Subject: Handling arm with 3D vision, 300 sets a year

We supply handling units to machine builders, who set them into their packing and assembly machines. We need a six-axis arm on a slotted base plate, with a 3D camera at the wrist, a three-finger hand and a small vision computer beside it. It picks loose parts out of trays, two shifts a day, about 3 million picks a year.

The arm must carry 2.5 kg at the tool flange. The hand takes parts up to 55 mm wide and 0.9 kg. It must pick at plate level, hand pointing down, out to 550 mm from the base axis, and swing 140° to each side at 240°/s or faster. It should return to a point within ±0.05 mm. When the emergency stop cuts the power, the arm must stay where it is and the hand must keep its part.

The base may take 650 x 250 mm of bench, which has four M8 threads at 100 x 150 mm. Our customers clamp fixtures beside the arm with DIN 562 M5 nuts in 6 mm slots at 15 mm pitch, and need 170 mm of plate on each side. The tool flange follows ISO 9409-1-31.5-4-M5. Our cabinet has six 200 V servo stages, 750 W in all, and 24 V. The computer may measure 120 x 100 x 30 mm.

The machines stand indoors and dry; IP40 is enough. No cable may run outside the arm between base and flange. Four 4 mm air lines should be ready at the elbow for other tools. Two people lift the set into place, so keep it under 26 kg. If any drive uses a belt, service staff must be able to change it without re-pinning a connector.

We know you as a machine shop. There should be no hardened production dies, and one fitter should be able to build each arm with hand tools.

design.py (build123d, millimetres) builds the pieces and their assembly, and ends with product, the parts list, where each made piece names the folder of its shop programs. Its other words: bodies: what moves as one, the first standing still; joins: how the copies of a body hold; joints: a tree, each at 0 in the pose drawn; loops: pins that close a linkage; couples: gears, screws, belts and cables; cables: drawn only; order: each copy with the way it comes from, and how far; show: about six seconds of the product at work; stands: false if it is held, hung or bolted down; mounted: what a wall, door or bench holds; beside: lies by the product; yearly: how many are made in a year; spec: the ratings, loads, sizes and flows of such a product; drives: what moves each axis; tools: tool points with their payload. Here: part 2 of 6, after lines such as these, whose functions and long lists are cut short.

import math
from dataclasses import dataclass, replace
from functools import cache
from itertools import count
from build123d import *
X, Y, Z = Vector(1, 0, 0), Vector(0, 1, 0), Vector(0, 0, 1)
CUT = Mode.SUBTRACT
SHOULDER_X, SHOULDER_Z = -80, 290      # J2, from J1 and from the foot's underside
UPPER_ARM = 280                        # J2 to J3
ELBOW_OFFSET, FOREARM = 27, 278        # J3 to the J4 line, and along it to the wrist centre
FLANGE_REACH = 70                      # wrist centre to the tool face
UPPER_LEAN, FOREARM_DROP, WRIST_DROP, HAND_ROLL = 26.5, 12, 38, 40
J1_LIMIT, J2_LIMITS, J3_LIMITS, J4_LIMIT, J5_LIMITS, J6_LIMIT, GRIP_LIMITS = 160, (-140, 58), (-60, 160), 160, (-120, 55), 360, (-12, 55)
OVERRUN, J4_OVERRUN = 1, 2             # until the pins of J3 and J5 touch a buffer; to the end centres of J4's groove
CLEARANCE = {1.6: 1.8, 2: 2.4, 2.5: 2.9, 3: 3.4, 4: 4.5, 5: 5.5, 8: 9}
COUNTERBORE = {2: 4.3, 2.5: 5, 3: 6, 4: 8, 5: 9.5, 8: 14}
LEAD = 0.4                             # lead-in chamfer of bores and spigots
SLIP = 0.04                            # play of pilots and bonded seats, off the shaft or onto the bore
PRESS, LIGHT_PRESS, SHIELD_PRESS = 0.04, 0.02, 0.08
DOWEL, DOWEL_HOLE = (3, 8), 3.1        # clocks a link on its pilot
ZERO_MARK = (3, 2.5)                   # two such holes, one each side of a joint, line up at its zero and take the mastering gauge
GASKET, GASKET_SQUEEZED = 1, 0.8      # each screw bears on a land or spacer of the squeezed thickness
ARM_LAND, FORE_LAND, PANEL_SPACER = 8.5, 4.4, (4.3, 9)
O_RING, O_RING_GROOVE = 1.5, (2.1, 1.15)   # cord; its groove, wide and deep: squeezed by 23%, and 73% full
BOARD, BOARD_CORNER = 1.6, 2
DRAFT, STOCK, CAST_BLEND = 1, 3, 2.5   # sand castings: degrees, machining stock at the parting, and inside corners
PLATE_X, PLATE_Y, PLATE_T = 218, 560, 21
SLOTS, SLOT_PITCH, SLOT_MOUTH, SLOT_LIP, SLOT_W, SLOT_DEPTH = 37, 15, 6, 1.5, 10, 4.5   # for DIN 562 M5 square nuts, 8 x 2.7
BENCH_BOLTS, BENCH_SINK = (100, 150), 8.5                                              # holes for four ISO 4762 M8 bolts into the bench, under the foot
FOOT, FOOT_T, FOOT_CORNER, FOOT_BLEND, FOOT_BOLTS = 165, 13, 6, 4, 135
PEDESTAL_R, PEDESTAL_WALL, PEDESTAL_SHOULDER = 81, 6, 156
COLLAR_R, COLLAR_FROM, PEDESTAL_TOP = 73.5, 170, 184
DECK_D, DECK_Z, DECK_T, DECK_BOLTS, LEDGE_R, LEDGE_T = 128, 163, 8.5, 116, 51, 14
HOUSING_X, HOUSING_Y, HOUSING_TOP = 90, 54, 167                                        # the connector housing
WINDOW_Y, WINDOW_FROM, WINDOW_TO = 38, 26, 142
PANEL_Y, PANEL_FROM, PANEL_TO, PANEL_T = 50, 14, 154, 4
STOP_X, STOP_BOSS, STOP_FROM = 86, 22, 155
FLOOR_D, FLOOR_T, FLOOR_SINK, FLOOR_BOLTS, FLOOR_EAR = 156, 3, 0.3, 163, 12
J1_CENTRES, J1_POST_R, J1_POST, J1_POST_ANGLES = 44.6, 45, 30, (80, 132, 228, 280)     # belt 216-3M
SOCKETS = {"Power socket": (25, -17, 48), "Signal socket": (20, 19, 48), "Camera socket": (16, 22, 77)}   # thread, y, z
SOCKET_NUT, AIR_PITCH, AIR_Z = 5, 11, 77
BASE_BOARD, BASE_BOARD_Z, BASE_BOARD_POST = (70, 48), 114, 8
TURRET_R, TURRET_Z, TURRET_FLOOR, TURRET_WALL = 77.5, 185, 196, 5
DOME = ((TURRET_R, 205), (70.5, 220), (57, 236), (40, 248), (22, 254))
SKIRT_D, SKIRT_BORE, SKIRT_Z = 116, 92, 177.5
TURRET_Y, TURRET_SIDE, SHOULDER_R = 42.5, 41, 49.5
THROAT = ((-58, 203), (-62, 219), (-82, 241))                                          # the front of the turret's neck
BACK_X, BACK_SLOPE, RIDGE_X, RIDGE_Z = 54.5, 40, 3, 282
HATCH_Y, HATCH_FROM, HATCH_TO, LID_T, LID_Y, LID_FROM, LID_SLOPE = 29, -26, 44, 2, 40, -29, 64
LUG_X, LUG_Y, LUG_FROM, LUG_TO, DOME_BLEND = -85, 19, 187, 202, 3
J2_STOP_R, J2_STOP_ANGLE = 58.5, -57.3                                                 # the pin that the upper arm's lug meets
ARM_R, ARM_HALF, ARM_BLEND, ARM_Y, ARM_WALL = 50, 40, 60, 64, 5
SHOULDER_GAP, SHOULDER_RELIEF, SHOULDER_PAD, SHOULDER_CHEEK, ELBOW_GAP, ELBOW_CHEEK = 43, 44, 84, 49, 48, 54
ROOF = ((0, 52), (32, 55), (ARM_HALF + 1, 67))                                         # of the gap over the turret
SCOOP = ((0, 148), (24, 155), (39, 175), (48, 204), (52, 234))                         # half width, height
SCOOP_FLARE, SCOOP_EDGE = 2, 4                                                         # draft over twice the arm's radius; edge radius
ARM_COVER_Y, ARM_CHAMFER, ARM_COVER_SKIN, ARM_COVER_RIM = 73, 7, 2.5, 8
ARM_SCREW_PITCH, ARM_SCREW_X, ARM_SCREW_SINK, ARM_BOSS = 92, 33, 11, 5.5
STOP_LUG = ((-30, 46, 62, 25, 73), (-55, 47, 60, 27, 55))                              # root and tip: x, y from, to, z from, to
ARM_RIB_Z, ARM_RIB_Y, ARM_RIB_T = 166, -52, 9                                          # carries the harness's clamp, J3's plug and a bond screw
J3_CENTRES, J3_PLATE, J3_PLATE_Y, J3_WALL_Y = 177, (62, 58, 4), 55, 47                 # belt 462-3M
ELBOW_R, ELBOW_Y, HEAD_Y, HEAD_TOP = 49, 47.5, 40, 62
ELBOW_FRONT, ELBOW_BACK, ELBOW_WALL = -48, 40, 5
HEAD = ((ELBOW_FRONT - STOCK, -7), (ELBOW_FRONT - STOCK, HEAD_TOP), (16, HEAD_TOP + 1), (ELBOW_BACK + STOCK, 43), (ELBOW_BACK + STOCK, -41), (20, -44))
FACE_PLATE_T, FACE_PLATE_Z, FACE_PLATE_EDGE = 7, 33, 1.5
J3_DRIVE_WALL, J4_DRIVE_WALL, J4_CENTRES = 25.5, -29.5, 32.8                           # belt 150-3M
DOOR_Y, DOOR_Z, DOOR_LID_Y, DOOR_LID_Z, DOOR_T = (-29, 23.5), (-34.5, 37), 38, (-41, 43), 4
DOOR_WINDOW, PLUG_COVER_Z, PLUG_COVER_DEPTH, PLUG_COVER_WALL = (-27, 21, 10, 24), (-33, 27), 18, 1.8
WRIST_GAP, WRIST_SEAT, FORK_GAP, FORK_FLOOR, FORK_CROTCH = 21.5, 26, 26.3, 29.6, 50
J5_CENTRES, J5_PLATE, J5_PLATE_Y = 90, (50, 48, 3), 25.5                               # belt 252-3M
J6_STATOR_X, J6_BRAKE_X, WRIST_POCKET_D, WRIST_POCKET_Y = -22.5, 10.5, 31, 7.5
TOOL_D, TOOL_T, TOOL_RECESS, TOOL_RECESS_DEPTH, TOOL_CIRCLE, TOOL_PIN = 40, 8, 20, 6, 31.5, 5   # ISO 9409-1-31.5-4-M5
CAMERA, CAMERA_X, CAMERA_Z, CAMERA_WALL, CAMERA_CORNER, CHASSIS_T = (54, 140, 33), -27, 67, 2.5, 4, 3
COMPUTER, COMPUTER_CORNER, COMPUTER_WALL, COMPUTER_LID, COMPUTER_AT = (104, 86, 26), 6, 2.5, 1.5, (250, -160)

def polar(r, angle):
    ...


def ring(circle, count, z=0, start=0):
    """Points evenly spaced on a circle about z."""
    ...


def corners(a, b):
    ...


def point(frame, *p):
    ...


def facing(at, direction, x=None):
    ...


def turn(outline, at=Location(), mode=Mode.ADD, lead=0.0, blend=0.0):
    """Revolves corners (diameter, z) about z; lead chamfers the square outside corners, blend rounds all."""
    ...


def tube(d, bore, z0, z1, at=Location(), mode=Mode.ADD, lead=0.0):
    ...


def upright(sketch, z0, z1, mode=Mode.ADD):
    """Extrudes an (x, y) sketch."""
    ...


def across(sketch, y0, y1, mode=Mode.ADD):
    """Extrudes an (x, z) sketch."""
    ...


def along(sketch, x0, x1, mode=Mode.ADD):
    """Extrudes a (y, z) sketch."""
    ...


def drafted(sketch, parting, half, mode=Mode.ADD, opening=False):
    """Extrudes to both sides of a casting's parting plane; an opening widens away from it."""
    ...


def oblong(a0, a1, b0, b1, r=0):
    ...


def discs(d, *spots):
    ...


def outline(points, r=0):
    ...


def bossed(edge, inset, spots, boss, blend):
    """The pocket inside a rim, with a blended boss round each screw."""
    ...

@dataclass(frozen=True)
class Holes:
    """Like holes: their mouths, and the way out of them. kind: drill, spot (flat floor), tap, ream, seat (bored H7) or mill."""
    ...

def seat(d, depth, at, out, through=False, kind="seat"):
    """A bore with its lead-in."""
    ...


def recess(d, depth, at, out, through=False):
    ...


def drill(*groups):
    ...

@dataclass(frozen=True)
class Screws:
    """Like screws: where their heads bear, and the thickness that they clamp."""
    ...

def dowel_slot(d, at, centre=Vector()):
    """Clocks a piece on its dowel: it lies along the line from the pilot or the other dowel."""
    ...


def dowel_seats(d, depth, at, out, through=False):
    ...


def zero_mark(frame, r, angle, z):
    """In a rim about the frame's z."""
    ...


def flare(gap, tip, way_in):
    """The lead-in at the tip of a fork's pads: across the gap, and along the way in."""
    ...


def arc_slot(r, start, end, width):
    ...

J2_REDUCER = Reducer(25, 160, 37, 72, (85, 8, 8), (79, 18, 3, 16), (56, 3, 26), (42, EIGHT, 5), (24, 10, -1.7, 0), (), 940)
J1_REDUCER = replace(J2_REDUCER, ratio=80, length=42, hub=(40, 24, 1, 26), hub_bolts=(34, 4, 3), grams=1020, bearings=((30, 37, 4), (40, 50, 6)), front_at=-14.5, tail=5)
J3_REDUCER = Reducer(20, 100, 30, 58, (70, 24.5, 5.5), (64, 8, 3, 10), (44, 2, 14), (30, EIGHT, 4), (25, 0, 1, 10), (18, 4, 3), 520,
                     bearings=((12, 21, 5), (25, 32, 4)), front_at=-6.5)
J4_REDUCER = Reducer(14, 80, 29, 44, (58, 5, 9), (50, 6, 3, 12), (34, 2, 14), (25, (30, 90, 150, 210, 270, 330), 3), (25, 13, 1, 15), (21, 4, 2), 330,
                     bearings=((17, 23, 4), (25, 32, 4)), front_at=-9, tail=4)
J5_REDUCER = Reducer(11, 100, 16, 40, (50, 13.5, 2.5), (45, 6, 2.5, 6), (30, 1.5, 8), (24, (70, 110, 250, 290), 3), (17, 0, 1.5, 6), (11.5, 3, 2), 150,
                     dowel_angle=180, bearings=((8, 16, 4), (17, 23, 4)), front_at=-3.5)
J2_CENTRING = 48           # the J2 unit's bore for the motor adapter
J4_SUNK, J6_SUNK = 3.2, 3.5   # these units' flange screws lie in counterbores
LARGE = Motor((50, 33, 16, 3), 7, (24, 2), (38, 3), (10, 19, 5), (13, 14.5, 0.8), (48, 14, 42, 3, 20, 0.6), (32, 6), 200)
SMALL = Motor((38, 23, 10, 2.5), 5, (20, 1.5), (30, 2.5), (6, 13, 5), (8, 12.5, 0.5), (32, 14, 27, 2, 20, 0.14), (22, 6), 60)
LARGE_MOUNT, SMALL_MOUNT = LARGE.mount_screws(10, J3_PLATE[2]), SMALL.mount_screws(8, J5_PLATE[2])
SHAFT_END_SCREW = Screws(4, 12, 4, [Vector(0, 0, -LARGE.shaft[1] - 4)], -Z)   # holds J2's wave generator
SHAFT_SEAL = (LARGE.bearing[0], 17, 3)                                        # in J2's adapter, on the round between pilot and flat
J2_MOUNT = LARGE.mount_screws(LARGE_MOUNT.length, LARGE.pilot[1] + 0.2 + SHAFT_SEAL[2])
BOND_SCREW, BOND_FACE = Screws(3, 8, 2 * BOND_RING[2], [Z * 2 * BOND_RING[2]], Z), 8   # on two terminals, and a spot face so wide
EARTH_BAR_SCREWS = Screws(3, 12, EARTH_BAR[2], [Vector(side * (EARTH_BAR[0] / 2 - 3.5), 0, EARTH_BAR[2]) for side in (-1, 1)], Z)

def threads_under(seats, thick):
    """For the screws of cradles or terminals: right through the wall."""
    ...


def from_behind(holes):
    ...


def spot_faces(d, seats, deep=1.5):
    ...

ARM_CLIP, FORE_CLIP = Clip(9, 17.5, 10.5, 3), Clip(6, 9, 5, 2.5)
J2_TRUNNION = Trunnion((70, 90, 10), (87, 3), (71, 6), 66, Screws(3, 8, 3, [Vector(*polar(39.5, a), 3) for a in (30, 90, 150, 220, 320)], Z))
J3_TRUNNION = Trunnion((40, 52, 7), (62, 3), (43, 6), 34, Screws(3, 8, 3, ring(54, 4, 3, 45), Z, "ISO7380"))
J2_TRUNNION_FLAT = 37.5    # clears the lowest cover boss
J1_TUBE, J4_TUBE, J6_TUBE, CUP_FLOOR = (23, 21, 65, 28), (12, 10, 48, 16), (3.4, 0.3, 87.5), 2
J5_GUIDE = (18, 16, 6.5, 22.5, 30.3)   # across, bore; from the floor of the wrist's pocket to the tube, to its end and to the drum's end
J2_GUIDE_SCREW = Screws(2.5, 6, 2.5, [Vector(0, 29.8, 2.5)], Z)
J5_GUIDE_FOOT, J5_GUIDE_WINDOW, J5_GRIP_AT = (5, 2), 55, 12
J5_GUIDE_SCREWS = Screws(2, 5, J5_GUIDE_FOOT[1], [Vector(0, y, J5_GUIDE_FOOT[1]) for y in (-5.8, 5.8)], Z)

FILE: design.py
def make_j5_harness_guide():
    """Turns with the wrist, and takes its leads through the trunnion; outside, they wind round it like a clock's spring"""
    (d, bore, tube_from, tube_to, drum_to), (wide, foot) = J5_GUIDE, J5_GUIDE_FOOT
    with BuildPart() as p:
        upright(discs(d) & oblong(-wide / 2, wide / 2, -d, d), 0, tube_from)
        tube(d, 0, tube_from, drum_to)
        tube(bore, 0, foot, drum_to, mode=CUT)
        upright(Rot(0, 0, J5_GUIDE_WINDOW) * oblong(1, d, -d, d), tube_to, drum_to, CUT)
        drill(J5_GUIDE_SCREWS.clear())
    return p.part


# ================================================================ end stops
STOP_PIN, STOP_PIN_DEPTH, STOP_SLEEVE = (12, 45), 26, (15, 17)   # J1 and J2: soft steel, which bends in a crash and doesn't break
J4_STOP_PIN, J4_STOP_SLEEVE, J4_STOP_ANGLE, J4_GROOVE = (5, 16), (7, 7), 30, (8, 4)


@dataclass(frozen=True)
class Stop:
    """A pin in the fork's near cheek runs in a groove of the link that turns there, and meets a buffer at each end."""
    pin: tuple
    r: float
    angle: float
    limits: tuple
    buffer: tuple          # diameter, thickness; it is hard, so that it holds the drive before the links meet

    at = property(lambda s: polar(s.r, s.angle))
    depth = property(lambda s: s.buffer[1] + 0.5)

    def ends(self):
        beyond = OVERRUN + 2 * math.degrees(math.asin((self.pin[0] + self.buffer[0]) / 4 / self.r))
        return self.angle + self.limits[0] - beyond, self.angle + self.limits[1] + beyond

    def groove(self):
        return arc_slot(self.r, *self.ends(), self.buffer[0] + 0.2)

    def buffers(self, face):
        """Their places on the floor of the groove in that face."""
        return [facing((x, face + self.depth, z), -Y) for x, z in (polar(self.r, angle) for angle in self.ends())]


J3_STOP, J5_STOP = Stop((10, 16), 38, 130, J3_LIMITS, (12, 6)), Stop((4, 8), 22.5, 180, J5_LIMITS, (5, 3))


# ================================================================ where the links and drives lie
BASE = Pos(0, 0, PLATE_T)
UPPER = BASE * Pos(SHOULDER_X, 0, SHOULDER_Z) * Rot(0, -UPPER_LEAN, 0)
ELBOW = UPPER * Pos(0, 0, UPPER_ARM) * Rot(0, UPPER_LEAN - FOREARM_DROP, 0)
FORE = ELBOW * Pos(-FOREARM, 0, ELBOW_OFFSET)
WRIST = FORE * Rot(0, -WRIST_DROP, 0)
HAND = WRIST * Rot(HAND_ROLL, 0, 0) * facing((-FLANGE_REACH, 0, 0), -X, Z)
EYE = WRIST * Pos(CAMERA_X, 0, CAMERA_Z)
DESK = Pos(*COMPUTER_AT, 0)

# Each in the frame of the link that carries it.
J1_OUT = DECK_Z + DECK_T + sum(J1_REDUCER.flange[1:])
J1_AT = Pos(0, 0, J1_OUT)
J1_PLATE_T = J3_PLATE[2]
J1_MOTOR = facing((-J1_CENTRES, 0, DECK_Z - J1_POST - J1_PLATE_T), -Z, -Y)
J2_AT = facing((SHOULDER_X, SHOULDER_GAP, SHOULDER_Z), Y, X)
J2_ADAPTER_T = J3_PLATE[2]
J2_MOTOR = facing((SHOULDER_X, SHOULDER_GAP - J2_REDUCER.length - J2_ADAPTER_T, SHOULDER_Z), -Y, X)
J3_OUT = ELBOW_CHEEK - J3_REDUCER.flange[1]
J3_AT = facing((0, J3_OUT, UPPER_ARM), -Y, Z)
J3_MOTOR_Z = UPPER_ARM - J3_CENTRES
J3_MOTOR = facing((0, J3_PLATE_Y, J3_MOTOR_Z), -Y, -Z)
J4_OUT = ELBOW_FRONT - FACE_PLATE_T - sum(J4_REDUCER.flange[1:])
J4_AT = facing((J4_OUT, 0, ELBOW_OFFSET), -X, Z)
J4_MOTOR_Z, J4_PLATE_T = ELBOW_OFFSET - J4_CENTRES, J5_PLATE[2]
J4_MOTOR = facing((J4_DRIVE_WALL + J4_PLATE_T, 0, J4_MOTOR_Z), X, -Z)
J5_OUT = WRIST_SEAT - J5_REDUCER.flange[1]
J5_AT = facing((0, J5_OUT, 0), -Y, X)
J5_MOTOR = facing((J5_CENTRES, J5_PLATE_Y, 0), -Y, X)
J6_OUT = TOOL_T - FLANGE_REACH
J6_AT = facing((J6_OUT, 0, 0), -X, Z)
J6_AXIS = facing((0, 0, 0), X, -Y)
ACROSS = facing((0, 0, 0), -Y, X)      # about a fork's axis, toward the near side
J5_GUIDE_AT = ACROSS * Pos(0, 0, WRIST_POCKET_Y)
J2_TRUNNION_AT, J3_TRUNNION_AT, J5_TRUNNION_AT = facing((0, -SHOULDER_CHEEK, 0), -Y, X), facing((0, -ELBOW_CHEEK, UPPER_ARM), -Y, X), facing((0, -WRIST_SEAT, 0), -Y, X)
J1_SEAL, J3_SEAL, J4_SEAL, J5_SEAL = (SKIRT_D, DECK_D, 5), (J3_REDUCER.body, 66, 5), (J4_REDUCER.flange[0], 65, 5), (J5_REDUCER.body, 47, 4)


def on_shaft(m):
    """The place of the pulley on a motor's shaft, flush with its end."""
    return Pos(0, 0, -m.shaft[1])


def turned_round(w):
    """Where the reducer and the motor face each other, the motor's pulley has its flange toward the motor."""
    return Pos(0, 0, w.width) * Rot(180, 0, 0)


# ================================================================ slotted plate and pedestal
FOOT_SEAT = 5              # under the sunk bolt heads
FOOT_SCREWS = Screws(8, 20, FOOT_SEAT, [Vector(x, y, FOOT_SEAT) for x, y in corners(FOOT_BOLTS / 2, FOOT_BOLTS / 2)], Z)
FOOT_PINS, FOOT_PIN_DEPTH = [Vector(x, y, 0) for x, y in ((-72, -52.5), (72, 52.5))], 6
BENCH_SPOTS = [Vector(x, y, PLATE_T) for x, y in corners(BENCH_BOLTS[0] / 2, BENCH_BOLTS[1] / 2)]
PLATE_HOLES = {"Foot threads": FOOT_SCREWS.placed(BASE).tapped(PLATE_T),
               "Bench bolts": Holes(CLEARANCE[8], PLATE_T, BENCH_SPOTS, Z),
               "Bench bolt heads": Holes(COUNTERBORE[8], BENCH_SINK, BENCH_SPOTS, Z, "mill", False),
               "Foot dowels": Holes(4, 8, FOOT_PINS, Z, "ream", False).placed(BASE)}


def slot_places():
    return [(k - (SLOTS - 1) / 2) * SLOT_PITCH for k in range(SLOTS)]


def plate_section():
    with BuildSketch() as s:
        Rectangle(PLATE_Y, PLATE_T, align=(Align.CENTER, Align.MIN))
        for face, inward in ((0, 1), (PLATE_T, -1)):
            with Locations(*[(y, face + inward * SLOT_LIP / 2) for y in slot_places()]):
                Rectangle(SLOT_MOUTH, SLOT_LIP, mode=CUT)
            with Locations(*[(y, face + inward * (SLOT_LIP + SLOT_DEPTH) / 2) for y in slot_places()]):
                Rectangle(SLOT_W, SLOT_DEPTH - SLOT_LIP, mode=CUT)
    return s.sketch


def make_slotted_plate():
    with BuildPart() as p:
        along(plate_section(), -PLATE_X / 2, PLATE_X / 2)
        drill(*PLATE_HOLES.values())
    return p.part


DECK_SCREWS = Screws(5, 16, DECK_T, ring(DECK_BOLTS, 6, DECK_Z + DECK_T, 30), Z)
J1_FLANGE_SCREWS = J1_REDUCER.flange_screws()
J1_POSTS = [Vector(*polar(J1_POST_R, a), DECK_Z) for a in J1_POST_ANGLES]
DECK_EARTH = Screws(4, 5, 1, [Vector(*polar(44, 30), DECK_Z - 1)], -Z)
J1_PLATE_SCREWS = Screws(4, 10, J1_PLATE_T, [p - Z * (J1_POST + J1_PLATE_T) for p in J1_POSTS], -Z)
PANEL_X = HOUSING_X + GASKET_SQUEEZED
PANEL_SPOTS = [(y, z) for y in (6 - PANEL_Y, PANEL_Y - 6) for z in (PANEL_FROM + 6, (PANEL_FROM + PANEL_TO) / 2, PANEL_TO - 6)]
PANEL_SCREWS = Screws(4, 10, PANEL_T + GASKET_SQUEEZED, [Vector(PANEL_X + PANEL_T, y, z) for y, z in PANEL_SPOTS], X, "ISO7380")
FLOOR_SCREWS = Screws(3, 8, FLOOR_T, ring(FLOOR_BOLTS, 4, FLOOR_SINK, 45), -Z, "ISO10642")
PANEL_CUTTER = 20          # leaves its radius each side of the stop's boss
PEDESTAL_HOLES = {"Foot bolts": FOOT_SCREWS.clear(FOOT_T - FOOT_SEAT),
                  "Foot dowel": Holes(4, FOOT_PIN_DEPTH, FOOT_PINS[:1], -Z, "ream", False),
                  "Deck and seal seat": seat(DECK_D, PEDESTAL_TOP - DECK_Z, (0, 0, PEDESTAL_TOP), Z),
                  "Deck threads": DECK_SCREWS.tapped(),
                  "Stop pin": dowel_seats(STOP_PIN[0], STOP_PIN_DEPTH, [(STOP_X, 0, PEDESTAL_TOP)], Z),
                  "Floor threads": FLOOR_SCREWS.tapped(),
                  "Zero mark": zero_mark(Location(), COLLAR_R, 90, PEDESTAL_TOP - 5),
                  "Panel threads": PANEL_SCREWS.tapped()}


@cache
def pedestal_casting():
    """Parted at y = 0."""
    top, back, toe = PEDESTAL_TOP + STOCK, HOUSING_X + STOCK, FOOT_T - 1.5
    with BuildPart() as p:
        with BuildSketch(Plane.XZ):
            with BuildLine():
                RadiusArc((PEDESTAL_R, toe + FOOT_BLEND), (PEDESTAL_R + FOOT_BLEND, toe), -FOOT_BLEND)
                Polyline((PEDESTAL_R + FOOT_BLEND, toe), (0, toe), (0, top + 1), (COLLAR_R, top + 1), (COLLAR_R, COLLAR_FROM + 3))
                Spline((COLLAR_R, COLLAR_FROM + 3), (COLLAR_R + 3.5, COLLAR_FROM - 4.5), (PEDESTAL_R, PEDESTAL_SHOULDER), tangents=((0, -1), (0, -1)))
                Line((PEDESTAL_R, PEDESTAL_SHOULDER), (PEDESTAL_R, toe + FOOT_BLEND))
            make_face()
        revolve(axis=Axis.Z)
        drafted(oblong(-FOOT, FOOT, -2 * STOCK, FOOT_T), Plane.XZ, FOOT / 2 + 1)
        with BuildPart(mode=Mode.INTERSECT):
            drafted(oblong(-FOOT / 2, FOOT / 2, -STOCK, top), Plane.XZ, FOOT / 2)
            fillet([e for e in edges().filter_by(Axis.Z) if abs(e.center().Y) > 1], FOOT_CORNER)
        with BuildPart():
            drafted(oblong(0, back, -STOCK, HOUSING_TOP), Plane.XZ, HOUSING_Y)
            fillet([e for e in edges().filter_by(Axis.X) if abs(e.center().Y) > 1 and e.center().Z > FOOT_T], 4)
        with BuildPart():
            drafted(oblong(DECK_D / 2, FOOT, STOP_FROM - STOCK, top), Plane.XZ, STOP_BOSS / 2)
            upright(oblong(0, STOP_X, -FOOT, FOOT) + discs(STOP_BOSS, (STOP_X, 0)), 0, top, Mode.INTERSECT)
    return p.part


def panel_window():
    return oblong(-WINDOW_Y, WINDOW_Y, WINDOW_FROM, WINDOW_TO, 6)


@cache
def pedestal_room():
    inside, under, seat_d = 2 * (PEDESTAL_R - PEDESTAL_WALL), DECK_Z - LEDGE_T, DECK_D - 4
    with BuildPart() as p:
        turn([(0, -STOCK), (inside, -STOCK), (inside, under), (2 * LEDGE_R, under), (2 * LEDGE_R, DECK_Z + 2), (seat_d, DECK_Z + 2),
              (seat_d, PEDESTAL_TOP + STOCK), (0, PEDESTAL_TOP + STOCK)], blend=CAST_BLEND)
        with BuildPart():
            along(oblong(PEDESTAL_WALL - HOUSING_Y, HOUSING_Y - PEDESTAL_WALL, WINDOW_FROM - 8, under - 3, 6), 0, HOUSING_X - 10)
            fillet(edges().group_by(Axis.X)[-1], CAST_BLEND)
        along(panel_window(), 0, HOUSING_X + STOCK)
    return p.part


def floor_outline(grow=0):
    with BuildSketch() as s:
        Circle(FLOOR_D / 2 + grow)
        with PolarLocations(FLOOR_BOLTS / 2, 4, 45):
            Circle(FLOOR_EAR / 2 + grow)
        fillet([v for v in s.vertices() if abs(math.hypot(v.X, v.Y) - FLOOR_D / 2 - grow) < 1e-6 and abs(v.Y) > 1], 3 - grow)
    return s.sketch


# On the floor lie the six power plugs, the signal plug and the earth bar, which a hand reaches through the panel's window
FLOOR_TOP, BASE_PLUG_PITCH, BASE_PLUG_Y = FLOOR_SINK + FLOOR_T, 13, 30
BASE_SEATS = [facing((BASE_PLUG_PITCH * (k - 3), -BASE_PLUG_Y, FLOOR_TOP), Z, Y) for k in range(6)]
BASE_SIGNAL_SEAT, EARTH_BAR_AT = facing((15, BASE_PLUG_Y, FLOOR_TOP), Z, -Y), facing((56, 0, FLOOR_TOP), Z, Y)
FLOOR_HOLES = {name: holes.placed(Pos(0, 0, -FLOOR_SINK)) for name, holes in
               {"Floor screws": FLOOR_SCREWS.clear(), "Cradle threads": threads_under(BASE_SEATS + [BASE_SIGNAL_SEAT], FLOOR_T),
                "Earth bar threads": EARTH_BAR_SCREWS.placed(EARTH_BAR_AT).tapped(FLOOR_T)}.items()}


def make_pedestal_floor():
    """Shuts the pedestal off from the plate's slots"""
    with BuildPart() as p:
        upright(floor_outline(), 0, FLOOR_T)
        drill(*FLOOR_HOLES.values())
    return p.part


def make_pedestal():
    with BuildPart() as p:
        add(pedestal_casting())
        add(pedestal_room(), mode=CUT)
        upright(oblong(-FOOT, FOOT, -FOOT, FOOT), 0, PEDESTAL_TOP, Mode.INTERSECT)
        upright(oblong(HOUSING_X, FOOT, -FOOT, FOOT), 0, STOP_FROM, CUT)
        for side in (-1, 1):
            upright(oblong(HOUSING_X, FOOT, side * (STOP_BOSS / 2 + 1), side * FOOT, PANEL_CUTTER / 2), STOP_FROM, PEDESTAL_TOP, CUT)
        upright(floor_outline(FLOOR_SINK), 0, FLOOR_SINK + FLOOR_T, CUT)
        upright(dowel_slot(4, FOOT_PINS[1]), 0, FOOT_PIN_DEPTH, CUT)
        drill(*PEDESTAL_HOLES.values())
    return p.part


DECK_HOLES = {"Deck screws": DECK_SCREWS.clear(),
              "Reducer threads": J1_FLANGE_SCREWS.placed(J1_AT).tapped(DECK_T),
              "Post and earth threads": Holes(4, DECK_T, [Vector(p.X, p.Y, DECK_Z + DECK_T) for p in J1_POSTS + DECK_EARTH.at], Z, "tap")}


def make_j1_deck():
    with BuildPart() as p:
        tube(DECK_D - 3 * SLIP, J1_REDUCER.body, DECK_Z, DECK_Z + DECK_T, lead=LEAD)
        drill(*DECK_HOLES.values())
    return p.part


def make_motor_post():
    with BuildPart() as p:
        with BuildSketch():
            RegularPolygon(3.5, 6, major_radius=False)
        extrude(amount=-J1_POST)
        tube(4, 0, 0, 7)
        tube(4, 0, -J1_POST, 9 - J1_POST, mode=CUT)
    return p.part


def motor_plate_holes(m, mount, at=Location()):
    """In a plate that lies from z = 0, at the motor, to its thickness."""
    flip = at * Rot(180, 0, 0)
    return {"Motor pilot": Holes(m.pilot[0], mount.grip, [Vector(0, 0, mount.grip)], Z, "ream").placed(at), "Motor screws": mount.clear().placed(flip)}


TENSION = 2                # each motor plate slides so far to either side
J1_PLATE_HOLES = motor_plate_holes(LARGE, LARGE_MOUNT, Pos(-J1_CENTRES, 0, 0))
J3_PLATE_HOLES, J5_PLATE_HOLES = motor_plate_holes(LARGE, LARGE_MOUNT), motor_plate_holes(SMALL, SMALL_MOUNT)


def slotted(edge, spots, m, slide=TENSION, angle=0):
    with BuildSketch() as s:
        add(edge)
        with Locations(*spots):
            SlotCenterToCenter(2 * slide, CLEARANCE[m], rotation=angle, mode=CUT)
    return s.sketch


def j1_plate_outline():
    (ax, ay), (bx, by) = [(p.X, p.Y) for p in J1_POSTS[:2]]
    half = [(ax + 9, ay + 7), (ax - 10, ay + 7), (bx - 8, by + 7), (-J1_CENTRES - 25, 17)]
    with BuildSketch() as s:
        add(outline(half + [(x, -y) for x, y in half[::-1]], 5))
        add(oblong(-J1_TUBE[0] / 2 - 2 * TENSION, FOOT, -18, 18, 14), mode=CUT)
    return slotted(s.sketch, [(p.X, p.Y) for p in J1_POSTS], J1_PLATE_SCREWS.m)


def make_j1_motor_plate():
    with BuildPart() as p:
        upright(j1_plate_outline(), 0, J1_PLATE_T)
        drill(*J1_PLATE_HOLES.values())
    return p.part


def panel_outline():
    return oblong(-PANEL_Y, PANEL_Y, PANEL_FROM, PANEL_TO, 5)


# The panel and its gasket lie flat: x is the pedestal's y, y its z.
PANEL_AT = Plane.YZ.offset(PANEL_X).location
BOARD_MARGIN = 4
BASE_BOARD_SPOTS = corners(BASE_BOARD[0] / 2 - BOARD_MARGIN, BASE_BOARD[1] / 2 - BOARD_MARGIN)
BASE_BOARD_AT = PANEL_AT * Pos(0, BASE_BOARD_Z, -BASE_BOARD_POST) * Rot(0, 180, 0)
BASE_BOARD_SCREWS = Screws(3, 6, BOARD, [Vector(x, y, BOARD) for x, y in BASE_BOARD_SPOTS], Z)
AIR_INLETS = [Vector(3 - AIR_PITCH * k, AIR_Z, PANEL_T) for k in range(4)]
EARTH_SCREW = Screws(4, 5, 1, [Vector(3, WINDOW_FROM + 6, -1)], -Z)
PANEL_HOLES = {"Air inlets": Holes(5, PANEL_T, AIR_INLETS, Z, "tap"),
               "Board posts": Holes(3, PANEL_T, [Vector(x, y + BASE_BOARD_Z, PANEL_T) for x, y in BASE_BOARD_SPOTS], Z, "tap"),
               "Earth point": Holes(4, PANEL_T, [p + Z * (1 + PANEL_T) for p in EARTH_SCREW.at], Z, "tap")}


def panel_blank():
    return panel_outline() - discs(CLEARANCE[PANEL_SCREWS.m], *PANEL_SPOTS) - [discs(d + 0.4, (y, z)) for d, y, z in SOCKETS.values()]


def make_connector_panel():
    with BuildPart() as p:
        upright(panel_blank(), 0, PANEL_T)
        drill(*PANEL_HOLES.values())
    return p.part


def gasket(edge, window, spots, hole):
    with BuildPart() as p:
        upright(edge, 0, GASKET)
        upright(window, 0, GASKET, CUT)
        upright(discs(hole, *spots), 0, GASKET, CUT)
    return p.part


def make_panel_gasket():
    return gasket(panel_outline(), panel_window(), PANEL_SPOTS, PANEL_SPACER[1] - 0.3)


@cache
def make_socket(thread):
    """A keyed round panel socket."""
    with BuildPart() as p:
        turn([(0, -10), (thread, -10), (thread, 0), (thread + 4, 0), (thread + 4, 3), (thread, 3), (thread, 16), (thread - 3, 16), (thread - 3, 6), (0, 6)])
        upright(oblong(-1, 1, thread / 2 - 3, thread / 2 - 1), 6, 15)
    return p.part


def make_socket_nut(thread):
    with BuildPart() as p:
        with BuildSketch():
            RegularPolygon(thread / 2 + 2, 6, major_radius=False, rotation=30)
            Circle(thread / 2, mode=CUT)
        extrude(amount=-SOCKET_NUT)
    return p.part


@cache
def make_air_fitting():
    """M5 bulkhead with a barb inside and a push-in collet for 4 mm tube outside."""
    with BuildPart() as p:
        turn([(2, -9), (3, -9), (3, -4), (5, -4), (5, 0), (9, 0), (9, 11), (7, 11), (7, 13), (4, 13), (4, 3), (2, 3)])
    return p.part


@cache
def make_board_post():
    with BuildPart() as p:
        with BuildSketch():
            RegularPolygon(2.75, 6, major_radius=False)
        extrude(amount=-BASE_BOARD_POST)
        tube(3, 0, 0, PANEL_T)
        tube(3, 0, -BASE_BOARD_POST, -2, mode=CUT)
    return p.part


def circuit_board(size, spots, hole):
    with BuildPart() as p:
        upright(oblong(-size[0] / 2, size[0] / 2, -size[1] / 2, size[1] / 2, BOARD_CORNER), 0, BOARD)
        upright(discs(hole, *spots), 0, BOARD, CUT)
    return p.part


def make_backup_board():
    return circuit_board(BASE_BOARD, BASE_BOARD_SPOTS, 3.2)


# ================================================================ turret
J1_OUTPUT_SCREWS = J1_REDUCER.output_screws(16, TURRET_FLOOR - J1_OUT)
J2_FLANGE_SCREWS = J2_REDUCER.flange_screws()
J2_SEAT_Y = SHOULDER_GAP - sum(J2_REDUCER.flange[1:])
J2_WALL_Y, J2_BEARING_Y = J2_SEAT_Y - 10, J2_TRUNNION.bearing[2] - TURRET_Y
SLOPE = Pos(RIDGE_X, 0, RIDGE_Z) * Rot(0, BACK_SLOPE, 0)      # on the turret's back: x down the slope
LID_SCREW_Y, J2_BUFFER = HATCH_Y + 4, (10, 4, 3, 7)
J2_BUFFERS = [Vector(RIDGE_X - 8, y, RIDGE_Z + LID_T) for y in (-LID_SCREW_Y, LID_SCREW_Y)]
LID_SCREWS = Screws(3, 8, LID_T, [Vector(x, y, LID_T) for x in (16, LID_SLOPE - 8) for y in (-LID_SCREW_Y, LID_SCREW_Y)], Z, "ISO7380").placed(SLOPE)
LAND_T = 10
J2_STOP = Vector(SHOULDER_X, TURRET_SIDE, SHOULDER_Z) + Vector(J2_STOP_R, 0, 0).rotate(Axis.Y, -J2_STOP_ANGLE)
J2_ZERO = -20              # the angle of J2's zero marks
TURRET_SEAT, TURRET_BOND = facing((33, 0, TURRET_FLOOR), Z, -Y), facing((22, -23, TURRET_FLOOR), Z, X)   # under the lid
TURRET_HOLES = {"Room for the J1 reducer": recess(SKIRT_BORE, TURRET_Z - SKIRT_Z, (0, 0, SKIRT_Z), -Z),
                "J1 output pilot": seat(J1_REDUCER.output[0], J1_OUT - TURRET_Z, (0, 0, TURRET_Z), -Z),
                "Cable tube seat": Holes(J1_TUBE[0], TURRET_FLOOR - J1_OUT, [Vector(0, 0, J1_OUT)], -Z, "seat"),
                "J1 output screws": Holes(CLEARANCE[5], J1_OUTPUT_SCREWS.grip, [p + Z * (J1_OUT - J1_OUTPUT_SCREWS.grip) for p in J1_OUTPUT_SCREWS.at], -Z),
                "J1 output dowel": J1_REDUCER.dowel_seat(J1_AT),
                "Screw faces": Holes(COUNTERBORE[5], 1.5, [p + Z * (J1_OUT + 1.5) for p in J1_OUTPUT_SCREWS.at], Z, "spot", False),
                "Cable tube face": recess(J1_TUBE[3] + 1, 1.5, (0, 0, TURRET_FLOOR + 1.5), Z),
                "Cradle face": recess(21, 1.5, point(TURRET_SEAT, 0, 0, 1.5), Z),
                "Bond face": spot_faces(COUNTERBORE[5], [TURRET_BOND]),
                "Cradle and bond threads": from_behind(threads_under([TURRET_SEAT, TURRET_BOND], TURRET_FLOOR - TURRET_Z)),
                "Room for the J2 flange": recess(J2_REDUCER.flange[0] + 1, TURRET_Y - J2_SEAT_Y, (SHOULDER_X, TURRET_Y, SHOULDER_Z), Y),
                "J2 reducer pilot": seat(J2_REDUCER.body, J2_SEAT_Y - J2_WALL_Y, (SHOULDER_X, J2_SEAT_Y, SHOULDER_Z), Y, True),
                "J2 reducer threads": J2_FLANGE_SCREWS.placed(J2_AT).tapped(),
                "J2 stop pin": dowel_seats(STOP_PIN[0], STOP_PIN_DEPTH, [J2_STOP], Y),
                "J1 zero mark": zero_mark(Location(), TURRET_R, 90, TURRET_Z + 5),
                "J2 zero mark": Holes(*ZERO_MARK, [Vector(SHOULDER_X, TURRET_SIDE, SHOULDER_Z) + Vector(ARM_R + 4, 0, 0).rotate(Axis.Y, -J2_ZERO)], Y, through=False),
                "J2 bearing seat": seat(J2_TRUNNION.bearing[1] - LIGHT_PRESS, J2_TRUNNION.bearing[2], (SHOULDER_X, -TURRET_Y, SHOULDER_Z), -Y),
                "Buffer threads": Holes(3, J2_BUFFER[3] - LID_T + 0.9, [p - Z * LID_T for p in J2_BUFFERS], Z, "tap", False),
                "Lid threads": LID_SCREWS.tapped()}


def turret_side(inset=0, top=0):
    """The neck from the side, with its ridge and back slope."""
    back = BACK_X - inset
    ridge = Vector(RIDGE_X - top * math.tan(math.radians(BACK_SLOPE / 2)), 0, RIDGE_Z - top)
    knee = ridge.Z - (back - ridge.X) * math.tan(math.radians(BACK_SLOPE))
    throat = [(x + 1.3 * inset, z) for x, z in THROAT]
    return outline([*throat, (SHOULDER_X, ridge.Z), (ridge.X, ridge.Z), (back, knee), (back, throat[0][1])])


def dome(inset, floor):
    with BuildSketch(Plane.XZ) as s:
        with BuildLine():
            crown = [(r - inset * r / TURRET_R, z - inset * (z - DOME[0][1]) / 45) for r, z in DOME]
            Spline(*crown)
            Polyline(crown[-1], (0, crown[-1][1]), (0, floor), (crown[0][0], floor), crown[0])
        make_face()
    return s.sketch


@cache
def turret_casting():
    """Parted at y = 0."""
    lug = [(LUG_X, LUG_FROM), (-50, LUG_FROM), (-50, 228), (-63, 222), (LUG_X + 8, LUG_TO + 2), (LUG_X, LUG_TO)]
    with BuildPart() as p:
        revolve(dome(0, TURRET_Z - 2 * STOCK), Axis.Z)
        drafted(turret_side(0, 1 - STOCK), Plane.XZ, TURRET_SIDE)
        fillet(p.edges(Select.NEW), DOME_BLEND)
        drafted(oblong(-FOOT, FOOT, TURRET_Z - STOCK, RIDGE_Z), Plane.XZ, TURRET_R + 1, Mode.INTERSECT)
        with BuildPart():
            tube(SKIRT_D + 4, 0, SKIRT_Z - 2 * STOCK, TURRET_Z)
            drafted(oblong(-FOOT, FOOT, SKIRT_Z - STOCK, RIDGE_Z), Plane.XZ, TURRET_R, Mode.INTERSECT)
        drafted(discs(2 * SHOULDER_R, (SHOULDER_X, SHOULDER_Z)), Plane.XZ, TURRET_Y + STOCK - 1)
        drafted(outline(lug), Plane.XZ, LUG_Y)
    return p.part


def hatch():
    return oblong(HATCH_FROM, HATCH_TO, -HATCH_Y, HATCH_Y, 10)


@cache
def turret_room():
    centre, floor, side = (SHOULDER_X, SHOULDER_Z), TURRET_FLOOR + 1.5, TURRET_Y + STOCK - 1
    with BuildPart() as p:
        revolve(dome(TURRET_WALL, floor), Axis.Z)
        fillet(p.edges().group_by(Axis.Z)[0], CAST_BLEND)
        with BuildPart():
            across(turret_side(TURRET_WALL, LAND_T), TURRET_WALL - TURRET_SIDE, TURRET_SIDE - TURRET_WALL)
            fillet(edges(), CAST_BLEND)
            for y0, y1 in ((-side, J2_BEARING_Y + 4), (J2_WALL_Y - 2, side)):
                across(discs(2 * SHOULDER_R, centre), y0, y1, CUT)
        across(discs(J2_TRUNNION.bearing[1] - 4, centre), -side, J2_WALL_Y)
        across(discs(J2_REDUCER.body - 4, centre), 0, side)
        across(discs(J2_REDUCER.flange[0] - 3, centre), J2_SEAT_Y + 2, side)
        across(discs(STOP_BOSS, (J2_STOP.X, J2_STOP.Z)), TURRET_SIDE - STOP_PIN_DEPTH - TURRET_WALL, side, CUT)
        upright(hatch(), DOME[1][1], RIDGE_Z + STOCK)
        tube(SKIRT_BORE - 4, 0, SKIRT_Z - STOCK, TURRET_Z - 2)
        tube(J1_TUBE[0] - 4, 0, SKIRT_Z, DOME[1][1])
    return p.part

def make_turret():
    end = point(SLOPE, 2 * LID_SLOPE, 0, 0)
    with BuildPart() as p:
        add(turret_casting())
        add(turret_room(), mode=CUT)
        turn([(0, 0), (2 * FOOT, 0), (2 * FOOT, TURRET_Z), (SKIRT_D, TURRET_Z), (SKIRT_D, SKIRT_Z + LEAD), (SKIRT_D - 2 * LEAD, SKIRT_Z), (0, SKIRT_Z)], mode=CUT)
        across(outline([(LID_FROM - 1, RIDGE_Z), (RIDGE_X, RIDGE_Z), (end.X, end.Z), (end.X, RIDGE_Z + 2 * STOCK), (LID_FROM - 1, RIDGE_Z + 2 * STOCK)]), -TURRET_Y, TURRET_Y, CUT)
        for side in (-1, 1):
            across(discs(2 * SHOULDER_R + 2, (SHOULDER_X, SHOULDER_Z)), side * TURRET_Y, side * (TURRET_Y + STOCK), CUT)
        drill(*TURRET_HOLES.values())
    return p.part


LID_BEND_R = 2


def make_turret_lid():
    """Bent over the ridge"""
    with BuildPart() as p:
        with BuildSketch(Plane.XZ) as s:
            end, top_end = point(SLOPE, LID_SLOPE, 0, 0), point(SLOPE, LID_SLOPE, 0, LID_T)
            peak = (RIDGE_X + LID_T * math.tan(math.radians(BACK_SLOPE / 2)), RIDGE_Z + LID_T)
            Polygon((LID_FROM, RIDGE_Z), (RIDGE_X, RIDGE_Z), (end.X, end.Z), (top_end.X, top_end.Z), peak, (LID_FROM, RIDGE_Z + LID_T), align=None)
            fillet(s.vertices().sort_by_distance((RIDGE_X, RIDGE_Z, 0))[0], LID_BEND_R)
            fillet(s.vertices().sort_by_distance((*peak, 0))[0], LID_BEND_R + LID_T)
        extrude(amount=LID_Y, both=True)
        drill(LID_SCREWS.clear(), Holes(CLEARANCE[3], LID_T, J2_BUFFERS, Z))
    return p.part


J2_ADAPTER_SCREWS = Screws(3, 8, J2_ADAPTER_T, ring(64, 4, -J2_REDUCER.length - J2_ADAPTER_T, 45), -Z)
J2_ADAPTER_HOLES = {"Motor screws": J2_MOUNT.clear().placed(Rot(180, 0, 0)),
                    "Reducer screws": Holes(CLEARANCE[3], J2_ADAPTER_T, ring(64, 4, J2_ADAPTER_T, 45), Z),
                    "Guide thread": J2_GUIDE_SCREW.placed(Rot(180, 0, 0)).tapped(J2_ADAPTER_T)}
J2_ADAPTER_FLAT = 27.5     # lets the motor out past the harness
J2_END_SCREW = SHAFT_END_SCREW.placed(J2_AT.inverse() * J2_MOTOR)


def adapter_groove():
    return discs(J2_CENTRING + 2 * O_RING_GROOVE[0]) - discs(J2_CENTRING - SLIP)


def make_j2_motor_adapter():
    """Shuts the reducer's grease in, with an O-ring on its face and a seal on the shaft; the motor's screws are bedded in sealant"""
    with BuildPart() as p:
        rim, top, floor = J2_TRUNNION.bearing[0] - 0.4, J2_MOUNT.grip, J2_MOUNT.grip - SHAFT_SEAL[2]
        turn([(LARGE.pilot[0], 0), (rim, 0), (rim, J2_ADAPTER_T), (J2_CENTRING - SLIP, J2_ADAPTER_T), (J2_CENTRING - SLIP, top), (SHAFT_SEAL[1], top),
              (SHAFT_SEAL[1], floor), (LARGE.pilot[0], floor)], lead=LEAD)
        upright(adapter_groove(), J2_ADAPTER_T - O_RING_GROOVE[1], J2_ADAPTER_T, CUT)
        upright(oblong(-rim, rim, J2_ADAPTER_FLAT, rim), 0, top, CUT)
        drill(*J2_ADAPTER_HOLES.values())
    return p.part


# ================================================================ upper arm
DRIVE_HUB_T, HUB_DOWEL, J3_ZERO = 3, (DOWEL[0], 12), 70
J2_HUB_AT = facing((0, SHOULDER_GAP, 0), Y, X)
J2_OUTPUT_SCREWS = J2_REDUCER.output_screws(16, SHOULDER_CHEEK - SHOULDER_GAP + DRIVE_HUB_T)
J3_FLANGE_SCREWS = J3_REDUCER.flange_screws(from_back=True)
J3_SLOTS = corners(21, 25)
J3_PLATE_AT = J3_MOTOR * Rot(180, 0, 0)
J3_PLATE_SCREWS = Screws(4, 10, J3_PLATE[2], [Vector(x, y, J3_PLATE[2]) for x, y in J3_SLOTS], Z).placed(J3_PLATE_AT)
ARM_SCREWS = [(0, UPPER_ARM / 2 + k * ARM_SCREW_PITCH) for k in (-2, 2)] + [(x, UPPER_ARM / 2 + k * ARM_SCREW_PITCH) for k in (-1, 0, 1) for x in (-ARM_SCREW_X, ARM_SCREW_X)]
ARM_COVER_T, ARM_COVER_SINK = ARM_COVER_Y - ARM_Y - GASKET_SQUEEZED, 6.5
ARM_COVER_SCREWS = Screws(5, 8, ARM_COVER_T - ARM_COVER_SINK + GASKET_SQUEEZED, [Vector(x, z, ARM_COVER_T - ARM_COVER_SINK) for x, z in ARM_SCREWS], Z)
ARM_COVERS = [facing((0, side * (ARM_Y + GASKET_SQUEEZED), 0), Y * side, X * -side) for side in (-1, 1)]
ARM_SEAT, ARM_CLIP_AT, ARM_BOND = [facing((x, ARM_RIB_Y, ARM_RIB_Z), -Y, heading) for x, heading in ((-27.5, -Z), (4, Z), (28, Z))]
UPPER_HOLES = {"J2 hub face": recess(58, 1.5, (0, SHOULDER_CHEEK + 1.5, 0), Y),
               "J2 hub pilot": seat(J2_REDUCER.output[2], SHOULDER_CHEEK - SHOULDER_GAP, (0, SHOULDER_CHEEK, 0), Y, True),
               "J2 output screws": J2_OUTPUT_SCREWS.clear(skip=DRIVE_HUB_T).placed(J2_HUB_AT),
               "J2 output dowel": Holes(DOWEL_HOLE, SHOULDER_CHEEK - SHOULDER_GAP, [J2_REDUCER.dowel + Y * SHOULDER_CHEEK], Y),
               "J3 flange face": recess(J3_REDUCER.flange[0] + 1, ARM_Y - ELBOW_CHEEK, (0, ARM_Y, UPPER_ARM), Y),
               "J3 reducer pilot": seat(J3_REDUCER.body, ELBOW_CHEEK - ELBOW_GAP, (0, ELBOW_CHEEK, UPPER_ARM), Y, True),
               "J3 reducer threads": J3_FLANGE_SCREWS.placed(J3_AT).tapped(ELBOW_CHEEK - ELBOW_GAP),
               "J3 motor plate threads": J3_PLATE_SCREWS.tapped(J3_PLATE_Y - J3_WALL_Y),
               "J2 trunnion pilot": seat(*J2_TRUNNION.pilot, (0, -SHOULDER_CHEEK, 0), -Y, True),
               "J2 trunnion threads": J2_TRUNNION.screws.placed(J2_TRUNNION_AT).tapped(J2_TRUNNION.pilot[1]),
               "J3 trunnion face": recess(J3_TRUNNION.flange[0] + 2, ARM_Y - ELBOW_CHEEK, (0, -ARM_Y, UPPER_ARM), -Y),
               "J3 trunnion pilot": seat(*J3_TRUNNION.pilot, (0, -ELBOW_CHEEK, UPPER_ARM), -Y, True),
               "J3 trunnion threads": J3_TRUNNION.screws.placed(J3_TRUNNION_AT).tapped(J3_TRUNNION.pilot[1]),
               "J3 stop pin": dowel_seats(J3_STOP.pin[0], ARM_Y - ELBOW_GAP, [(J3_STOP.at[0], -ARM_Y, UPPER_ARM + J3_STOP.at[1])], -Y, True),
               "J2 zero mark": zero_mark(ACROSS, ARM_R, J2_ZERO, -SHOULDER_CHEEK),
               "J3 zero mark": zero_mark(Pos(0, 0, UPPER_ARM) * ACROSS, ARM_R, J3_ZERO, -ELBOW_CHEEK - 2),
               "Rib threads": replace(BOND_SCREW.placed(ARM_BOND).tapped(), at=[ARM_SEAT.position, ARM_BOND.position, *ARM_CLIP.screws.placed(ARM_CLIP_AT).tapped().at]),
               "Cable cover threads": ARM_COVER_SCREWS.placed(ARM_COVERS[0]).tapped(),
               "Belt cover threads": ARM_COVER_SCREWS.placed(ARM_COVERS[1]).tapped()}


@cache
def arm_outline():
    with BuildSketch() as s:
        Rectangle(2 * ARM_HALF, UPPER_ARM, align=(Align.CENTER, Align.MIN))
        with Locations((0, 0), (0, UPPER_ARM)):
            Circle(ARM_R)
        fillet([v for v in s.vertices() if abs(abs(v.X) - ARM_HALF) < 1e-6], ARM_BLEND)
    return s.sketch


@cache
def arm_pocket():
    return bossed(arm_outline(), ARM_WALL, ARM_SCREWS, ARM_BOSS, 3)


def scoop(grow=0):
    """The U between the upper cheeks, from the front."""
    side = [(y + grow * min(y / 40, 1), z - grow * (1 - y / SCOOP[-1][0])) for y, z in SCOOP]
    (wide, high), top = side[-1], UPPER_ARM + 2 * ARM_R
    with BuildSketch() as s:
        with BuildLine():
            Spline(*[(-y, z) for y, z in side[:0:-1]], *side, tangents=((0.06, -1), (0.06, 1)))
            Polyline((wide, high), (wide, top), (-wide, top), (-wide, high))
        make_face()
    return s.sketch


def shoulder_gap(grow=0):
    roof = [(x, z + grow) for x, z in ROOF]
    return outline([(-2 * ARM_R, -2 * ARM_R), (2 * ARM_R, -2 * ARM_R), (2 * ARM_R, roof[-1][1]), *roof[::-1], *[(-x, z) for x, z in roof[1:]], (-2 * ARM_R, roof[-1][1])])


@cache
def upper_casting():
    """Parted at x = 0."""
    far, wide = 2 * ARM_R, ARM_Y + STOCK
    with BuildPart() as p:
        across(arm_outline(), -wide - 1, wide + 1)
        add([loft([Plane.YZ * scoop(), Plane.YZ.offset(side * far) * scoop(SCOOP_FLARE)], ruled=True, mode=Mode.PRIVATE) for side in (-1, 1)], mode=CUT)
        fillet([e for e in p.edges(Select.NEW) if abs(e.center().X) > 1], SCOOP_EDGE)
        drafted(oblong(-wide, wide, -far, UPPER_ARM + far), Plane.YZ, far, Mode.INTERSECT)
        with BuildPart(mode=CUT):
            drafted(oblong(-SHOULDER_RELIEF, SHOULDER_RELIEF, -far, far), Plane.YZ, far, Mode.ADD, opening=True)
            across(shoulder_gap(), -wide, wide, Mode.INTERSECT)
        for d, z, gap, back in ((SHOULDER_PAD, 0, SHOULDER_GAP, SHOULDER_CHEEK), (2 * ARM_R - 1, UPPER_ARM, ELBOW_GAP, ELBOW_CHEEK + 7)):
            with BuildPart():
                across(discs(d, (0, z)), -back, back)
                drafted(oblong(STOCK - gap, gap - STOCK, z - far, z + far), Plane.YZ, far, CUT, opening=True)
        loft([Plane.YZ.offset(x) * oblong(*sides, 2) for x, *sides in STOP_LUG])
    return p.part


def motor_way(m):
    """The hole that a motor slides in, with a notch for its plug on +x."""
    with BuildSketch() as s:
        SlotCenterToCenter(2 * TENSION, m.d + 1.5)
        add(oblong(0, m.d / 2 + 7, -5.5, 5.5, 5.2))
    return s.sketch


def j3_motor_way():
    return Pos(0, J3_MOTOR_Z) * Rot(0, 0, -90) * motor_way(LARGE)


def j3_plate_bed():
    return oblong(-J3_PLATE[0] / 2 - 1, J3_PLATE[0] / 2 + 1, J3_MOTOR_Z - J3_PLATE[1] / 2 - TENSION, J3_MOTOR_Z + J3_PLATE[1] / 2 + TENSION, 5.5)


def j2_trunnion_bed():
    with BuildSketch() as s:
        Circle(J2_TRUNNION.flange[0] / 2 + 0.5)
        add(oblong(-ARM_R, ARM_R, -J2_TRUNNION_FLAT - 0.5, -ARM_R), mode=CUT)
        fillet(s.vertices().group_by(Axis.Y)[0], 5.5)
    return s.sketch


def arm_rib(grow=0):
    """From the cover's side; grown, it is the room of the cutter that faces it."""
    half = ARM_HALF - ARM_WALL - 1 if grow else ARM_HALF
    return oblong(-half, half, ARM_RIB_Z - ARM_RIB_T / 2 - grow, ARM_RIB_Z + ARM_RIB_T / 2 + grow, grow)


RIB_CUTTER = 5.5
CORED_BORES = [(-1, 0, SHOULDER_GAP, J2_TRUNNION.pilot[0]), (1, 0, SHOULDER_GAP, J2_REDUCER.output[2]),
               (-1, UPPER_ARM, ELBOW_GAP, J3_TRUNNION.pilot[0]), (1, UPPER_ARM, ELBOW_GAP, J3_REDUCER.body)]


@cache
def upper_room():
    with BuildPart() as p:
        across(arm_pocket(), -ARM_Y - STOCK, ARM_Y + STOCK)
        across(shoulder_gap(ARM_WALL), -SHOULDER_CHEEK - 1.5, SHOULDER_CHEEK + 1.5, CUT)
        fillet(p.edges(Select.NEW), CAST_BLEND)
        along(scoop(ARM_WALL + 1), -2 * ARM_R, 2 * ARM_R, CUT)
        across(oblong(-ARM_R, ARM_R, ROOF[0][1], J3_MOTOR_Z + 36) - discs(LARGE.d - 4, (0, J3_MOTOR_Z)), J3_WALL_Y, J3_PLATE_Y + 1.5, CUT)
        across(arm_rib(), ARM_RIB_Y - 1.5, 0, CUT)
        for side, z, gap, bore in CORED_BORES:
            across(discs(bore - 4, (0, z)), side * (gap - STOCK), side * ARM_Y)
    return p.part


ARM_FLARES = [(SHOULDER_GAP, -SHOULDER_PAD / 2, 1), (ELBOW_GAP, UPPER_ARM + ARM_R - 0.5, -1)]


def make_upper_arm():
    with BuildPart() as p:
        add(upper_casting())
        add(upper_room(), mode=CUT)
        across(oblong(-UPPER_ARM, UPPER_ARM, -UPPER_ARM, 2 * UPPER_ARM), -ARM_Y, ARM_Y, Mode.INTERSECT)
        across(discs(SHOULDER_PAD + 1), -SHOULDER_GAP, SHOULDER_GAP, CUT)
        across(discs(2 * ARM_R, (0, UPPER_ARM)), -ELBOW_GAP, ELBOW_GAP, CUT)
        for gap, tip, way_in in ARM_FLARES:
            along(outline(flare(gap, tip, way_in)), -ARM_R, ARM_R, CUT)
        across(j3_plate_bed(), J3_PLATE_Y, ARM_Y, CUT)
        across(j3_motor_way(), J3_WALL_Y - 1, ARM_Y, CUT)
        across(j2_trunnion_bed(), -SHOULDER_CHEEK, -ARM_Y, CUT)
        across(arm_rib(RIB_CUTTER), ARM_RIB_Y, -ARM_Y, CUT)
        drill(*UPPER_HOLES.values())
    return p.part


ARM_COVER_HOLES = {"Cover screws": ARM_COVER_SCREWS.clear(ARM_COVER_SINK, ARM_SCREW_SINK)}


@cache
def arm_cover_pocket():
    return bossed(arm_outline(), ARM_COVER_RIM, ARM_SCREWS, ARM_SCREW_SINK / 2 + 2, 5.5)


def make_upper_arm_cover():
    with BuildPart() as p:
        upright(arm_outline(), 0, ARM_COVER_T)
        chamfer(p.edges().group_by(Axis.Z)[-1], ARM_CHAMFER)
        upright(arm_cover_pocket(), 0, ARM_COVER_T - ARM_COVER_SKIN, CUT)
        upright(discs(ARM_LAND, *ARM_SCREWS), -GASKET_SQUEEZED, 0)
        drill(*ARM_COVER_HOLES.values())
    return p.part


def make_upper_arm_gasket():
    return gasket(arm_outline(), arm_pocket(), ARM_SCREWS, ARM_LAND + 0.4)


DRIVE_HUB_HOLES = {"Output screws": replace(J2_OUTPUT_SCREWS, grip=DRIVE_HUB_T).clear(),
                   "Dowel": dowel_seats(DOWEL[0], DRIVE_HUB_T, [J2_REDUCER.dowel + Z * J2_OUTPUT_SCREWS.grip], Z, True)}


HUB_SPIGOT, HUB_CAP, HUB_GROOVE_AT, HUB_O_RING = 6, (19, 6), -2.7, 23   # how far it enters the output; the cap in the driver's way
HUB_GROOVE = (J2_REDUCER.output[2] - 2 * O_RING_GROOVE[1], HUB_GROOVE_AT - O_RING_GROOVE[0] / 2, HUB_GROOVE_AT + O_RING_GROOVE[0] / 2)


def make_j2_drive_hub():
    """Centres the cheek on the J2 output, and shuts the reducer's grease off from the belt with an O-ring and a cap"""
    face, spigot = J2_OUTPUT_SCREWS.grip, J2_REDUCER.output[2] - SLIP
    with BuildPart() as p:
        turn([(HUB_CAP[0], face), (54, face), (54, face - DRIVE_HUB_T), (spigot, face - DRIVE_HUB_T), (spigot, -HUB_SPIGOT), (HUB_CAP[0], -HUB_SPIGOT)], lead=LEAD)
        tube(spigot + 1, *HUB_GROOVE, mode=CUT)
        drill(*DRIVE_HUB_HOLES.values())
    return p.part


def j3_plate_outline():
    return slotted(oblong(-J3_PLATE[1] / 2, J3_PLATE[1] / 2, -J3_PLATE[0] / 2, J3_PLATE[0] / 2, 5), J3_SLOTS, J3_PLATE_SCREWS.m)


def make_j3_motor_plate():
    with BuildPart() as p:
        upright(j3_plate_outline(), 0, J3_PLATE[2])
        drill(*J3_PLATE_HOLES.values())
    return p.part


# ================================================================ elbow
J3_OUTPUT_AT = facing((0, J3_OUT, 0), -Y, Z)
J3_OUTPUT_SCREWS = J3_REDUCER.output_screws(10, J3_OUT - J3_DRIVE_WALL)
J4_FLANGE_SCREWS = J4_REDUCER.flange_screws(sunk=J4_SUNK)
J4_STOP = Vector(*polar(J4_REDUCER.bolts[0] / 2, J4_STOP_ANGLE), -J4_REDUCER.flange[1])
FACE_SINK = 3
FACE_SCREWS = Screws(4, 12, FACE_PLATE_T - FACE_SINK, [Vector(x, y, FACE_PLATE_T - FACE_SINK) for x, y in corners(FACE_PLATE_Z - 6, HEAD_Y - 6)], Z)
FACE_AT = facing((ELBOW_FRONT, 0, ELBOW_OFFSET), -X, Z)
J4_PLATE_AT = J4_MOTOR * Rot(180, 0, 0)
J4_PLATE_SPOTS = [(20.2, -16), (20.2, 16), (-10.8, 24)]
J4_PLATE_SCREWS = Screws(3, 8, J4_PLATE_T, [Vector(x, y, 0) for x, y in J4_PLATE_SPOTS], -Z)
DOOR_SPOTS = [(y, z) for y in (4 - DOOR_LID_Y, DOOR_LID_Y - 4) for z in (DOOR_LID_Z[0] + 4.5, DOOR_LID_Z[1] - 6)]
DOOR_SCREWS = Screws(3, 8, DOOR_T, [Vector(ELBOW_BACK + DOOR_T, y, z) for y, z in DOOR_SPOTS], X, "ISO7380")
DOOR_AT = Plane.YZ.offset(ELBOW_BACK).location
AIR_OUTLETS = [Vector(AIR_PITCH * (1.5 - k), 32.5, DOOR_T) for k in range(4)]
# J4's plug is on the door's inside. The forearm's two power plugs and its signal plug are outside, under a cover
DOOR_INNER_SEAT, ELBOW_BOND = facing((ELBOW_BACK, -21.5, -10), -X, -Z), facing((J4_DRIVE_WALL, -23, 30), X, Y)
*DOOR_SEATS, DOOR_SIGNAL_SEAT = [facing((ELBOW_BACK + DOOR_T, y, -6), X, -Z) for y in (-28.5, -15.5, 19)]
PLUG_COVER_SPOTS = [(y, z) for y in (-26, 26) for z in (PLUG_COVER_Z[0] - 3.5, PLUG_COVER_Z[1] + 3.5)]
PLUG_COVER_SCREWS = Screws(3, 6, 2.5, [Vector(ELBOW_BACK + DOOR_T + 2.5, y, z) for y, z in PLUG_COVER_SPOTS], X, "ISO7380")
ELBOW_HOLES = {"J3 seal seat": seat(J3_SEAL[1], J3_SEAL[2], (0, ELBOW_Y, 0), Y),
               "Room for the J3 reducer": recess(J3_REDUCER.body + 2, ELBOW_Y - J3_SEAL[2] - J3_OUT - 1.5, (0, ELBOW_Y - J3_SEAL[2], 0), Y),
               "J3 output pilot": seat(J3_REDUCER.output[0], 1.5, (0, J3_OUT + 1.5, 0), Y),
               "J3 output screws": Holes(CLEARANCE[4], J3_OUTPUT_SCREWS.grip, [p + Y * J3_OUTPUT_SCREWS.grip for p in J3_OUTPUT_SCREWS.placed(J3_OUTPUT_AT).at], Y),
               "J3 output dowel": J3_REDUCER.dowel_seat(J3_OUTPUT_AT, J3_OUTPUT_SCREWS.grip),
               "J3 bearing seat": seat(J3_TRUNNION.bearing[1] - LIGHT_PRESS, J3_TRUNNION.bearing[2], (0, -ELBOW_Y, 0), -Y),
               "J3 screw face": recess(40, 1.5, (0, J3_DRIVE_WALL - 1.5, 0), -Y),
               "J4 reducer pilot": seat(J4_REDUCER.body, J4_OUT + J4_REDUCER.length + 0.5 - ELBOW_FRONT, (ELBOW_FRONT, 0, ELBOW_OFFSET), -X),
               "Face plate threads": FACE_SCREWS.placed(FACE_AT).tapped(),
               "Zero mark": zero_mark(ACROSS, ELBOW_R, J3_ZERO, 3.5 - ELBOW_Y),
               "J4 motor threads": J4_PLATE_SCREWS.placed(J4_PLATE_AT).tapped(),
               "Bond face": spot_faces(BOND_FACE, [ELBOW_BOND]),
               "Bond thread": BOND_SCREW.placed(ELBOW_BOND).tapped(),
               "Door threads": DOOR_SCREWS.tapped()}


@cache
def elbow_casting():
    """Parted at y = 0."""
    with BuildPart() as p:
        with BuildPart():
            drafted(outline(HEAD), Plane.XZ, HEAD_Y)
            fillet([e for e in edges() if e.center().Z > HEAD[3][1] + 5 and abs(e.center().Y) > HEAD_Y - 1], 5)
        drafted(discs(2 * ELBOW_R) & oblong(-2 * ELBOW_R, ELBOW_BACK + STOCK, -2 * ELBOW_R, 2 * ELBOW_R), Plane.XZ, ELBOW_Y + STOCK - 1)
    return p.part


def door():
    return oblong(*DOOR_Y, *DOOR_Z, 6)


BELT_ROOM_DEPTH = 11
